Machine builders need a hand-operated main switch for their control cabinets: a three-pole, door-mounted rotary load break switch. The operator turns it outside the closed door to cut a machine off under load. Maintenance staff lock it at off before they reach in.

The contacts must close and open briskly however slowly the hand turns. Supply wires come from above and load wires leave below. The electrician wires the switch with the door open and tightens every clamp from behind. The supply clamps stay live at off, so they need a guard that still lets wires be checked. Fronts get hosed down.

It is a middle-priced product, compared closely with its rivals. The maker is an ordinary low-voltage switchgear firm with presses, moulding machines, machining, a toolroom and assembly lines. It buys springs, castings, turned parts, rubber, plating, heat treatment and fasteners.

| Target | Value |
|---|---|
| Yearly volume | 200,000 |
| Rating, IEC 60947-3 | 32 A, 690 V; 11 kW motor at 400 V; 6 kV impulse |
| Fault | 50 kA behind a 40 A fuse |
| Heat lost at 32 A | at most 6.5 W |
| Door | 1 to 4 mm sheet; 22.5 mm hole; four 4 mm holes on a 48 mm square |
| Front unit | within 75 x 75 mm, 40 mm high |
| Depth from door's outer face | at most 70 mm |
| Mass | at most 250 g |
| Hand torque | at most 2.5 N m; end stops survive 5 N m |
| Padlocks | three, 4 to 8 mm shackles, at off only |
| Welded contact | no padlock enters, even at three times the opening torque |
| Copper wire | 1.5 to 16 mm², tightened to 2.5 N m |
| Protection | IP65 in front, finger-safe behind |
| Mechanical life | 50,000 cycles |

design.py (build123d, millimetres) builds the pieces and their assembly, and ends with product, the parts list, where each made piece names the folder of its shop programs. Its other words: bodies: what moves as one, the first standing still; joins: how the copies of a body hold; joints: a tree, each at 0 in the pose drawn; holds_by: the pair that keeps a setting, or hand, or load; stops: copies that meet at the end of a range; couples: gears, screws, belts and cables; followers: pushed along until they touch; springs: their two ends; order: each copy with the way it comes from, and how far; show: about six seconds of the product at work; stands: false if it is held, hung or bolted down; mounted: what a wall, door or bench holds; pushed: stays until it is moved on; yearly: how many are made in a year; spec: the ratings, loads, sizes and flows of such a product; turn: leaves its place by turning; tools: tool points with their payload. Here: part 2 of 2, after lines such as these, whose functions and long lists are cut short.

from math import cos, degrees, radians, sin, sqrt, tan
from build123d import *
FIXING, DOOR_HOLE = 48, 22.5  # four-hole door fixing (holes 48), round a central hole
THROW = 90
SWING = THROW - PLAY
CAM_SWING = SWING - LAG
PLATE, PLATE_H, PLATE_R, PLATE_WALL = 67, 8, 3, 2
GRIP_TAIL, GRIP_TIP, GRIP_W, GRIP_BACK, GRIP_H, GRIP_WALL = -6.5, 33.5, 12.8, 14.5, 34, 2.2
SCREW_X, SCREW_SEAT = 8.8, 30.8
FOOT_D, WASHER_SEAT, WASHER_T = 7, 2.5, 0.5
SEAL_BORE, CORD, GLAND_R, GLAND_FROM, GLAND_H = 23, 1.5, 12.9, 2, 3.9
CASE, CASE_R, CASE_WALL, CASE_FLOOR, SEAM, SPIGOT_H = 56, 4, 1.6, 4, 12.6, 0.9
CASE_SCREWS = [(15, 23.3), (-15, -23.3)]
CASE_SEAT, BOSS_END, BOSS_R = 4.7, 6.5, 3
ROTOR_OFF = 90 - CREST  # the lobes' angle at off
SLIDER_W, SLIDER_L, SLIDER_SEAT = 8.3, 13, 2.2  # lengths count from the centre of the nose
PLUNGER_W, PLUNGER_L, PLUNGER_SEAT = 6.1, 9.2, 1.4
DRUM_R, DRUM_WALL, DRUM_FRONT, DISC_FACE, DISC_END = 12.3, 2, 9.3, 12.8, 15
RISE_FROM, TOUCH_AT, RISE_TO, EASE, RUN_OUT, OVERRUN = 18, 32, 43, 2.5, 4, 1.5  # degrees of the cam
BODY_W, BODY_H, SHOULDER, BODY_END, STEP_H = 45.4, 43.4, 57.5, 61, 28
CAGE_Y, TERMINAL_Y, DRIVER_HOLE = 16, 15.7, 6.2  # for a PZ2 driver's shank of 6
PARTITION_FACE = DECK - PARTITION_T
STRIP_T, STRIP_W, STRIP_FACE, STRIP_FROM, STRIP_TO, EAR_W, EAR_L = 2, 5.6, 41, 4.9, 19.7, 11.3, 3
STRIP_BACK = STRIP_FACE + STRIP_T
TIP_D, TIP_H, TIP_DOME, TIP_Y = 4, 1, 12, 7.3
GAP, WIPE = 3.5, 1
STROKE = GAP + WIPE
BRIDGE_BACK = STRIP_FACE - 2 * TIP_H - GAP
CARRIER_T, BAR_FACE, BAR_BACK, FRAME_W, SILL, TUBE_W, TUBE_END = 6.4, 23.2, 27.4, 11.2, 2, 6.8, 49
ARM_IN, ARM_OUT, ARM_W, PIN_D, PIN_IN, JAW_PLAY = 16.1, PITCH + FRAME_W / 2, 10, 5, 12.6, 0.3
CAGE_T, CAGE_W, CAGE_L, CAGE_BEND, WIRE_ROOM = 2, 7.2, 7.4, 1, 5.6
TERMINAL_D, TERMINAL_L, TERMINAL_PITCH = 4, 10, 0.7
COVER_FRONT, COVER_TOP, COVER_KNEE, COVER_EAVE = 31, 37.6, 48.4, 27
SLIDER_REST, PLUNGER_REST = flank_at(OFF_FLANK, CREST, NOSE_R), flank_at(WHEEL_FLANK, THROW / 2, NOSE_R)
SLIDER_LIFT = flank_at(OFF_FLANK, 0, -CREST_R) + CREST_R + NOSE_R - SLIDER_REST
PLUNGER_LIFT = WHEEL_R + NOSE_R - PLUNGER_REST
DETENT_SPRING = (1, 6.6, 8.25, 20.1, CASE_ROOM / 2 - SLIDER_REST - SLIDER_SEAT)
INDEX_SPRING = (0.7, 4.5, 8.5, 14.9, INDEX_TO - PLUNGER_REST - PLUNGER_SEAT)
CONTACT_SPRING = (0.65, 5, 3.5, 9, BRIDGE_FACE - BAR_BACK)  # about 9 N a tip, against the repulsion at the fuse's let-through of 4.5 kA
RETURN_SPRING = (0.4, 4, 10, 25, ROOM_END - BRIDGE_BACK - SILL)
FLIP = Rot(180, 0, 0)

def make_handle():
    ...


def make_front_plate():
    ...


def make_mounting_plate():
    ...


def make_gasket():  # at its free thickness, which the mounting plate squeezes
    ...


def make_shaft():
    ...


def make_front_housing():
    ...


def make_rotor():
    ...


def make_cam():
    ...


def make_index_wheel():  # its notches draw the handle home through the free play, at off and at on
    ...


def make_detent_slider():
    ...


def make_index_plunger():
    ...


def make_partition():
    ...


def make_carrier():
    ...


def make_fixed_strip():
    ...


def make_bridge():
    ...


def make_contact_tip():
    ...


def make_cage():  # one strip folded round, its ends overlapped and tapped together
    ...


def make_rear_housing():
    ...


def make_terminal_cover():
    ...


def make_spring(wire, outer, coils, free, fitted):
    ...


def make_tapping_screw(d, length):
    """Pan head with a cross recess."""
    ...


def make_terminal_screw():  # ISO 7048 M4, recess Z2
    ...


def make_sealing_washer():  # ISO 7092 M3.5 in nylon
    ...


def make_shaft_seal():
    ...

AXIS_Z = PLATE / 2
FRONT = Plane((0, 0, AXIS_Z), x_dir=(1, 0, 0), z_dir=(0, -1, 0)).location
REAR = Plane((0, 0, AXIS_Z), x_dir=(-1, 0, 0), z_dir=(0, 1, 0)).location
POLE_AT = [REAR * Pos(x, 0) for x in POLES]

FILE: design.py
TERMINAL_AT = [pole * Rot(0, 0, turn) for turn in (0, 180) for pole in POLE_AT]  # supply side 1 to 3, load side 4 to 6
SLIDER_AT = [REAR * Rot(0, 0, turn) * Pos(0, SLIDER_REST, (CASE_FLOOR + SEAM) / 2) * Rot(-90, 0, 0) for turn in (0, 180)]
PLUNGER_AT = [REAR * Rot(0, 0, turn) * Pos(0, PLUNGER_REST, (DISC_END + PARTITION_FACE) / 2) * Rot(-90, 0, 0) for turn in (0, 180)]
DETENT_SPRING_AT = [place * Pos(0, 0, SLIDER_SEAT) for place in SLIDER_AT]
INDEX_SPRING_AT = [place * Pos(0, 0, PLUNGER_SEAT) for place in PLUNGER_AT]
CONTACT_SPRING_AT = [pole * Pos(0, 0, BAR_BACK) for pole in POLE_AT]
RETURN_SPRING_AT = [pole * Pos(0, 0, BRIDGE_BACK + SILL) for pole in POLE_AT[::2]]
WASHER_AT = [FRONT * Pos(0, 0, WASHER_SEAT) * place for place in GridLocations(FIXING, FIXING, 2, 2)]
TERMINAL_SCREW_AT = [place * Pos(0, TERMINAL_Y, STRIP_BACK + TERMINAL_L) for place in TERMINAL_AT]

if __name__ == "__main__":
    strip, bridge, tip, cage, terminal_screw = make_fixed_strip(), make_bridge(), make_contact_tip(), make_cage(), make_terminal_screw()
    slider, plunger = make_detent_slider(), make_index_plunger()
    detent_spring, index_spring, contact_spring, return_spring = (make_spring(*sizes) for sizes in (DETENT_SPRING, INDEX_SPRING, CONTACT_SPRING, RETURN_SPRING))
    fixing_screw, housing_screw, washer = make_tapping_screw(3.5, 16), make_tapping_screw(2.9, 9.5), make_sealing_washer()
    assembly = Compound(children=[
        REAR * make_rear_housing(),  # Rear housing-1
        *[place * Pos(0, 0, STRIP_FACE) * strip for place in TERMINAL_AT],  # Fixed strip
        *[place * Pos(0, TIP_Y, STRIP_FACE) * FLIP * tip for place in TERMINAL_AT],  # Contact tip
        *[place * Pos(0, CAGE_Y, STRIP_FACE - WIRE_ROOM) * cage for place in TERMINAL_AT],  # Terminal cage
        *[place * terminal_screw for place in TERMINAL_SCREW_AT],  # Terminal screw
        REAR * make_carrier(),  # Contact carrier-1
        *[pole * Pos(0, 0, BRIDGE_BACK) * FLIP * bridge for pole in POLE_AT],  # Bridge
        *[place * Pos(0, TIP_Y, BRIDGE_BACK) * tip for place in TERMINAL_AT],  # Contact tip
        *[place * contact_spring for place in CONTACT_SPRING_AT],  # Contact spring
        *[place * return_spring for place in RETURN_SPRING_AT],  # Return spring
        REAR * make_partition(),  # Partition-1
        REAR * make_index_wheel(),  # Index wheel-1
        *[place * plunger for place in PLUNGER_AT],  # Index plunger
        *[place * index_spring for place in INDEX_SPRING_AT],  # Index spring
        REAR * make_cam(),  # Cam-1
        REAR * Rot(0, 0, ROTOR_OFF) * make_rotor(),  # Detent rotor-1
        *[place * slider for place in SLIDER_AT],  # Detent slider
        *[place * detent_spring for place in DETENT_SPRING_AT],  # Detent spring
        REAR * make_front_housing(),  # Front housing-1
        *[REAR * Pos(x, y, CASE_SEAT) * FLIP * housing_screw for x, y in CASE_SCREWS],  # Housing screw
        REAR * make_terminal_cover(),  # Terminal cover-1
        FRONT * make_gasket(),  # Door gasket-1
        FRONT * make_mounting_plate(),  # Mounting plate-1
        FRONT * make_shaft(),  # Shaft-1
        FRONT * Pos(0, 0, GLAND_H - CORD / 2 - 0.2) * make_shaft_seal(),  # Shaft seal-1
        *[place * washer for place in WASHER_AT],  # Sealing washer
        *[place * Pos(0, 0, WASHER_T) * fixing_screw for place in WASHER_AT],  # Fixing screw
        FRONT * make_front_plate(),  # Front plate-1
        FRONT * make_handle(),  # Handle-1
        FRONT * Pos(SCREW_X, 0, SCREW_SEAT) * make_tapping_screw(2.2, 9.5),  # Handle screw-1
    ])


def point(place, z=0):
    return [round(v, 3) for v in (place * Pos(0, 0, z)).position]


def made(name, material, finish):
    return {name: {"folder": name.lower().replace(" ", "_"), "material": material, "finish": finish}}


BLACK, GREY = "#3a3a3c plastic", "#cbc9d0 plastic"
IN, OUT, UP, DOWN = [0, 1, 0], [0, -1, 0], [0, 0, 1], [0, 0, -1]
CENTRE = [0, 0, AXIS_Z]
TWO, THREE, SIX = range(1, 3), range(1, 4), range(1, 7)

product = {
    "name": "Door-mounted rotary load break switch, 3 poles, 32 A",
    "yearly": 200000,
    "pieces": {
        **made("Handle", "PA6-GF30", BLACK),
        **made("Front plate", "PA6-GF30", BLACK),
        **made("Mounting plate", "PA6-GF30", BLACK),
        **made("Shaft", "PA6-GF30", BLACK),
        **made("Door gasket", "foam", "black rubber"),  # closed-cell EPDM sponge
        **made("Front housing", "PA6-GF30 V0", GREY),  # the housings are flame-retardant PA6
        **made("Rear housing", "PA6-GF30 V0", GREY),
        **made("Partition", "PA6-GF30 V0", GREY),
        **made("Terminal cover", "PC V0", "clear #2f8486 plastic"),
        **made("Cam", "PA6-GF30", BLACK),
        **made("Detent rotor", "acetal (POM)", "white plastic"),
        **made("Index wheel", "acetal (POM)", "white plastic"),
        **made("Detent slider", "PA6", "#e6dfc8 plastic"),
        **made("Index plunger", "PA6", "#e6dfc8 plastic"),
        **made("Contact carrier", "PBT-GF30 V0", "dark grey plastic"),
        **made("Fixed strip", "copper ETP", "silver"),
        **made("Bridge", "copper ETP", "silver"),
        **made("Contact tip", "silver contact AgNi", "silver"),
        **made("Terminal cage", "steel DC01", "zinc steel"),
        **made("Detent spring", "spring steel", "blackened steel"),
        **made("Index spring", "spring steel", "blackened steel"),
        **made("Contact spring", "stainless steel 304", "stainless steel"),
        **made("Return spring", "stainless steel 304", "stainless steel"),
        "Terminal screw": {"bought": "cross-recessed cheese head screw ISO 7048 M4x10 Z, class 8.8", "material": "steel", "finish": "zinc steel", "grams": 1.5,
                           "threads": [{"male": True, "d": TERMINAL_D, "pitch": TERMINAL_PITCH, "from": [0, 0, 0], "to": [0, 0, -TERMINAL_L]}]},
        "Handle screw": {"bought": "TAPPING 2.2x9.5"},
        "Housing screw": {"bought": "TAPPING 2.9x9.5"},
        "Fixing screw": {"bought": "TAPPING 3.5x16"},
        "Sealing washer": {"bought": "nylon washer ISO 7092 M3.5, 3.7 x 7 x 0.5", "material": "PA6", "finish": "white plastic", "grams": 0.02},
        "Shaft seal": {"bought": "ORING 23x1.5", "material": "rubber NBR"},
    },
    "bodies": {
        "frame": ["Rear housing-1"],
        "handle": ["Handle-1", "Handle screw-1", "Shaft-1", "Index wheel-1"],
        "rotor": ["Detent rotor-1"],
        "cam": ["Cam-1"],
        "carrier": ["Contact carrier-1"],
        **{f"slider {k}": [f"Detent slider-{k}"] for k in TWO},
        **{f"plunger {k}": [f"Index plunger-{k}"] for k in TWO},
        **{f"bridge {k}": [f"Bridge-{k}", f"Contact tip-{k + 6}", f"Contact tip-{k + 9}"] for k in THREE},
        **{f"screw {k}": [f"Terminal screw-{k}"] for k in SIX},
        **{f"cage {k}": [f"Terminal cage-{k}"] for k in SIX},
    },
    "joins": [
        *[[f"Contact tip-{k}", f"Fixed strip-{k}", "weld"] for k in SIX],
        *[[f"Contact tip-{k + 6}", f"Bridge-{(k - 1) % 3 + 1}", "weld"] for k in SIX],
        ["Terminal cover-1", "Rear housing-1", "snap"],
        ["Front plate-1", "Mounting plate-1", "snap"],
    ],
    "joints": [
        {"name": "handle", "type": "hinge", "on": "frame", "moves": "handle", "at": CENTRE, "axis": IN, "range": [0, THROW], "holds_by": ["Index plunger-1", "Index wheel-1"]},
        {"name": "rotor", "type": "hinge", "on": "frame", "moves": "rotor", "at": point(REAR, CASE_FLOOR), "axis": IN, "range": [0, SWING], "holds_by": ["Detent slider-1", "Detent rotor-1"]},
        {"name": "cam", "type": "hinge", "on": "frame", "moves": "cam", "at": point(REAR, DISC_FACE), "axis": IN, "range": [-OVERRUN, CAM_SWING + OVERRUN]},
        {"name": "carrier", "type": "slide", "on": "frame", "moves": "carrier", "at": point(REAR, BRIDGE_BACK), "axis": IN, "range": [0, STROKE + JAW_PLAY]},
        *[{"name": f"slider {k}", "type": "slide", "on": "frame", "moves": f"slider {k}", "at": point(SLIDER_AT[k - 1]), "axis": way, "range": [0, SLIDER_LIFT]} for k, way in zip(TWO, (UP, DOWN))],
        *[{"name": f"plunger {k}", "type": "slide", "on": "frame", "moves": f"plunger {k}", "at": point(PLUNGER_AT[k - 1]), "axis": way, "range": [0, PLUNGER_LIFT]} for k, way in zip(TWO, (UP, DOWN))],
        *[{"name": f"bridge {k}", "type": "slide", "on": "carrier", "moves": f"bridge {k}", "at": point(POLE_AT[k - 1], BRIDGE_BACK), "axis": OUT, "range": [0, WIPE + JAW_PLAY]} for k in THREE],
        *[{"name": f"screw {k}", "type": "hinge", "on": "frame", "moves": f"screw {k}", "at": point(TERMINAL_SCREW_AT[k - 1]), "axis": OUT, "range": [0, 360 * WIRE_ROOM / TERMINAL_PITCH]} for k in SIX],
        *[{"name": f"cage {k}", "type": "slide", "on": "frame", "moves": f"cage {k}", "at": point(TERMINAL_SCREW_AT[k - 1], -TERMINAL_L), "axis": IN, "range": [0, WIRE_ROOM]} for k in SIX],
    ],
    "stops": [
        *[{"joint": "handle", "at": at, "between": ["Handle-1", "Front plate-1"]} for at in (0, THROW)],
        *[{"joint": "rotor", "at": at, "between": ["Detent rotor-1", "Front housing-1"]} for at in (0, SWING)],
        *[{"joint": "cam", "at": at, "between": ["Cam-1", "Front housing-1"]} for at in (-OVERRUN, CAM_SWING + OVERRUN)],
        *[{"joint": f"cage {k}", "at": at, "between": [f"Terminal cage-{k}", f"Fixed strip-{k}"]} for k in SIX for at in (0, WIRE_ROOM)],
    ],
    "couples": [{"follows": f"cage {k}", "drive": f"screw {k}", "ratio": TERMINAL_PITCH / 360, "between": [f"Terminal cage-{k}", f"Terminal screw-{k}"]} for k in SIX],
    "followers": [
        {"joint": "rotor", "between": ["Detent rotor-1", "Shaft-1"], "pushed": True},  # past the crest the detent throws it ahead of the shaft
        {"joint": "cam", "between": ["Cam-1", "Detent rotor-1"], "pushed": True},
        {"joint": "carrier", "between": ["Contact carrier-1", "Cam-1"], "pushed": True},  # the return springs keep it on the lip's rear face, right back to 0
        *[{"joint": f"slider {k}", "between": [f"Detent slider-{k}", "Detent rotor-1"], "toward": -1} for k in TWO],
        *[{"joint": f"plunger {k}", "between": [f"Index plunger-{k}", "Index wheel-1"], "toward": -1} for k in TWO],
        *[{"joint": f"bridge {k}", "between": [f"Contact tip-{k + 6}", f"Contact tip-{k}"], "toward": -1} for k in THREE],
    ],
    "springs": [
        *[{"copy": f"Detent spring-{k}", "from": [f"slider {k}", point(at)], "to": ["frame", point(at, DETENT_SPRING[4])]} for k, at in enumerate(DETENT_SPRING_AT, 1)],
        *[{"copy": f"Index spring-{k}", "from": [f"plunger {k}", point(at)], "to": ["frame", point(at, INDEX_SPRING[4])]} for k, at in enumerate(INDEX_SPRING_AT, 1)],
        *[{"copy": f"Contact spring-{k}", "from": ["carrier", point(at)], "to": [f"bridge {k}", point(at, CONTACT_SPRING[4])]} for k, at in enumerate(CONTACT_SPRING_AT, 1)],
        *[{"copy": f"Return spring-{k}", "from": ["carrier", point(at)], "to": ["frame", point(at, RETURN_SPRING[4])]} for k, at in enumerate(RETURN_SPRING_AT, 1)],
    ],
    "order": [
        *[{"group": f"terminal {k}", "steps": [
            {"put": [f"Fixed strip-{k}"]},
            {"put": [f"Contact tip-{k}"], "from": OUT, "travel": 5},
            {"put": [f"Terminal cage-{k}"], "from": UP if k <= 3 else DOWN, "travel": 12},
            {"put": [f"Terminal screw-{k}"], "from": IN, "travel": 8}]} for k in SIX],
        *[{"group": f"bridge {k}", "steps": [
            {"put": [f"Bridge-{k}"]},
            {"put": [f"Contact tip-{k + 6}", f"Contact tip-{k + 9}"], "from": IN, "travel": 5}]} for k in THREE],
        {"group": "carrier", "steps": [
            {"put": ["Contact carrier-1"]},
            *[{"put": [f"@bridge {k}"], "path": [[0, -4, 0], [0, 0, 20]]} for k in THREE],
            {"put": [f"Contact spring-{k}" for k in THREE], "from": UP, "travel": 15}]},
        # each spring goes into its slider or plunger first, and the two are set in together, squeezed
        *[{"group": f"slider {k}", "steps": [
            {"put": [f"Detent slider-{k}"]},
            {"put": [f"Detent spring-{k}"], "from": way, "travel": 15}]} for k, way in zip(TWO, (UP, DOWN))],
        *[{"group": f"plunger {k}", "steps": [
            {"put": [f"Index plunger-{k}"]},
            {"put": [f"Index spring-{k}"], "from": way, "travel": 10}]} for k, way in zip(TWO, (UP, DOWN))],
        {"group": "detent", "steps": [
            {"put": ["Front housing-1"]},
            {"put": ["Detent rotor-1"], "from": IN, "travel": 15},
            *[{"put": [f"@slider {k}"], "from": IN, "travel": 15} for k in TWO]]},
        {"group": "index", "steps": [
            {"put": ["Partition-1"]},
            {"put": ["Index wheel-1"], "from": OUT, "travel": 22},
            *[{"put": [f"@plunger {k}"], "from": OUT, "travel": 20} for k in TWO]]},
        {"group": "bearing", "steps": [
            {"put": ["Shaft-1"]},
            {"put": ["Shaft seal-1"], "from": OUT, "travel": 35},
            {"put": ["Mounting plate-1"], "from": OUT, "travel": 35},
            {"put": ["Door gasket-1"], "from": IN, "travel": 20}]},
        {"put": ["Rear housing-1"]},
        *[{"put": [f"@terminal {k}"], "from": OUT, "travel": 55} for k in SIX],
        {"put": ["Return spring-1", "Return spring-2"], "from": OUT, "travel": 55},
        {"put": ["@carrier"], "from": OUT, "travel": 45},
        {"put": ["@index"], "from": OUT, "travel": 40},
        {"put": ["Cam-1"], "turn": {"at": CENTRE, "axis": IN, "angle": -16}, "from": OUT, "travel": 20},
        {"put": ["@detent"], "from": OUT, "travel": 20},
        {"put": ["Housing screw-1", "Housing screw-2"], "from": OUT, "travel": 15},
        {"put": ["Terminal cover-1"], "from": IN, "travel": 35},
        {"put": ["@bearing"], "from": OUT, "travel": 25},
        {"put": [f"Sealing washer-{k}" for k in range(1, 5)], "from": OUT, "travel": 10},
        {"put": [f"Fixing screw-{k}" for k in range(1, 5)], "from": OUT, "travel": 20},
        {"put": ["Front plate-1"], "from": OUT, "travel": 35},
        {"put": ["Handle-1"], "from": OUT, "travel": 30},
        {"put": ["Handle screw-1"], "from": OUT, "travel": 15},
    ],
    "show": [
        {"move": {"handle": THROW}, "seconds": 1.5},
        {"move": {"handle": THROW}, "seconds": 1},
        {"move": {"handle": 0}, "seconds": 1.5},
        {"move": {"screw 1": 1800, "screw 2": 1800, "screw 3": 1800}, "seconds": 2},
    ],
    "stands": False,
    "mounted": ["Mounting plate-1", "Door gasket-1"],  # on the door's outer face; the front housing is clamped against its inner face
    "spec": {
        "volts": 690, "amps": 32, "hz": 50, "ka": 50, "bil_kv": 6, "watts_lost": 5.4, "cooling": "AN",  # 50 kA with a 40 A fuse upstream
        "ip": 65,  # in front of the door
        "size": [PLATE, GRIP_H + BODY_END, AXIS_Z + COVER_TOP], "grams": 220,
        "mates": [["Mounting plate-1", f"holes {FIXING}"], ["Front housing-1", f"holes {FIXING}"]],
        "swap": {"pull": IN, "grip": "Rear housing-1", "release": "handle screw, the front plate's two hooks, then the four fixing screws under it", "live": False, "tools": True},
        "work": [{"drive": "handle", "by": "hand", "out": "carrier", "travel": STROKE, "newtons": 63}],
        "loads": [{"joint": "handle", "newton_metres": 2.3}, {"joint": "screw 1", "newton_metres": 2.5}],
    },
}
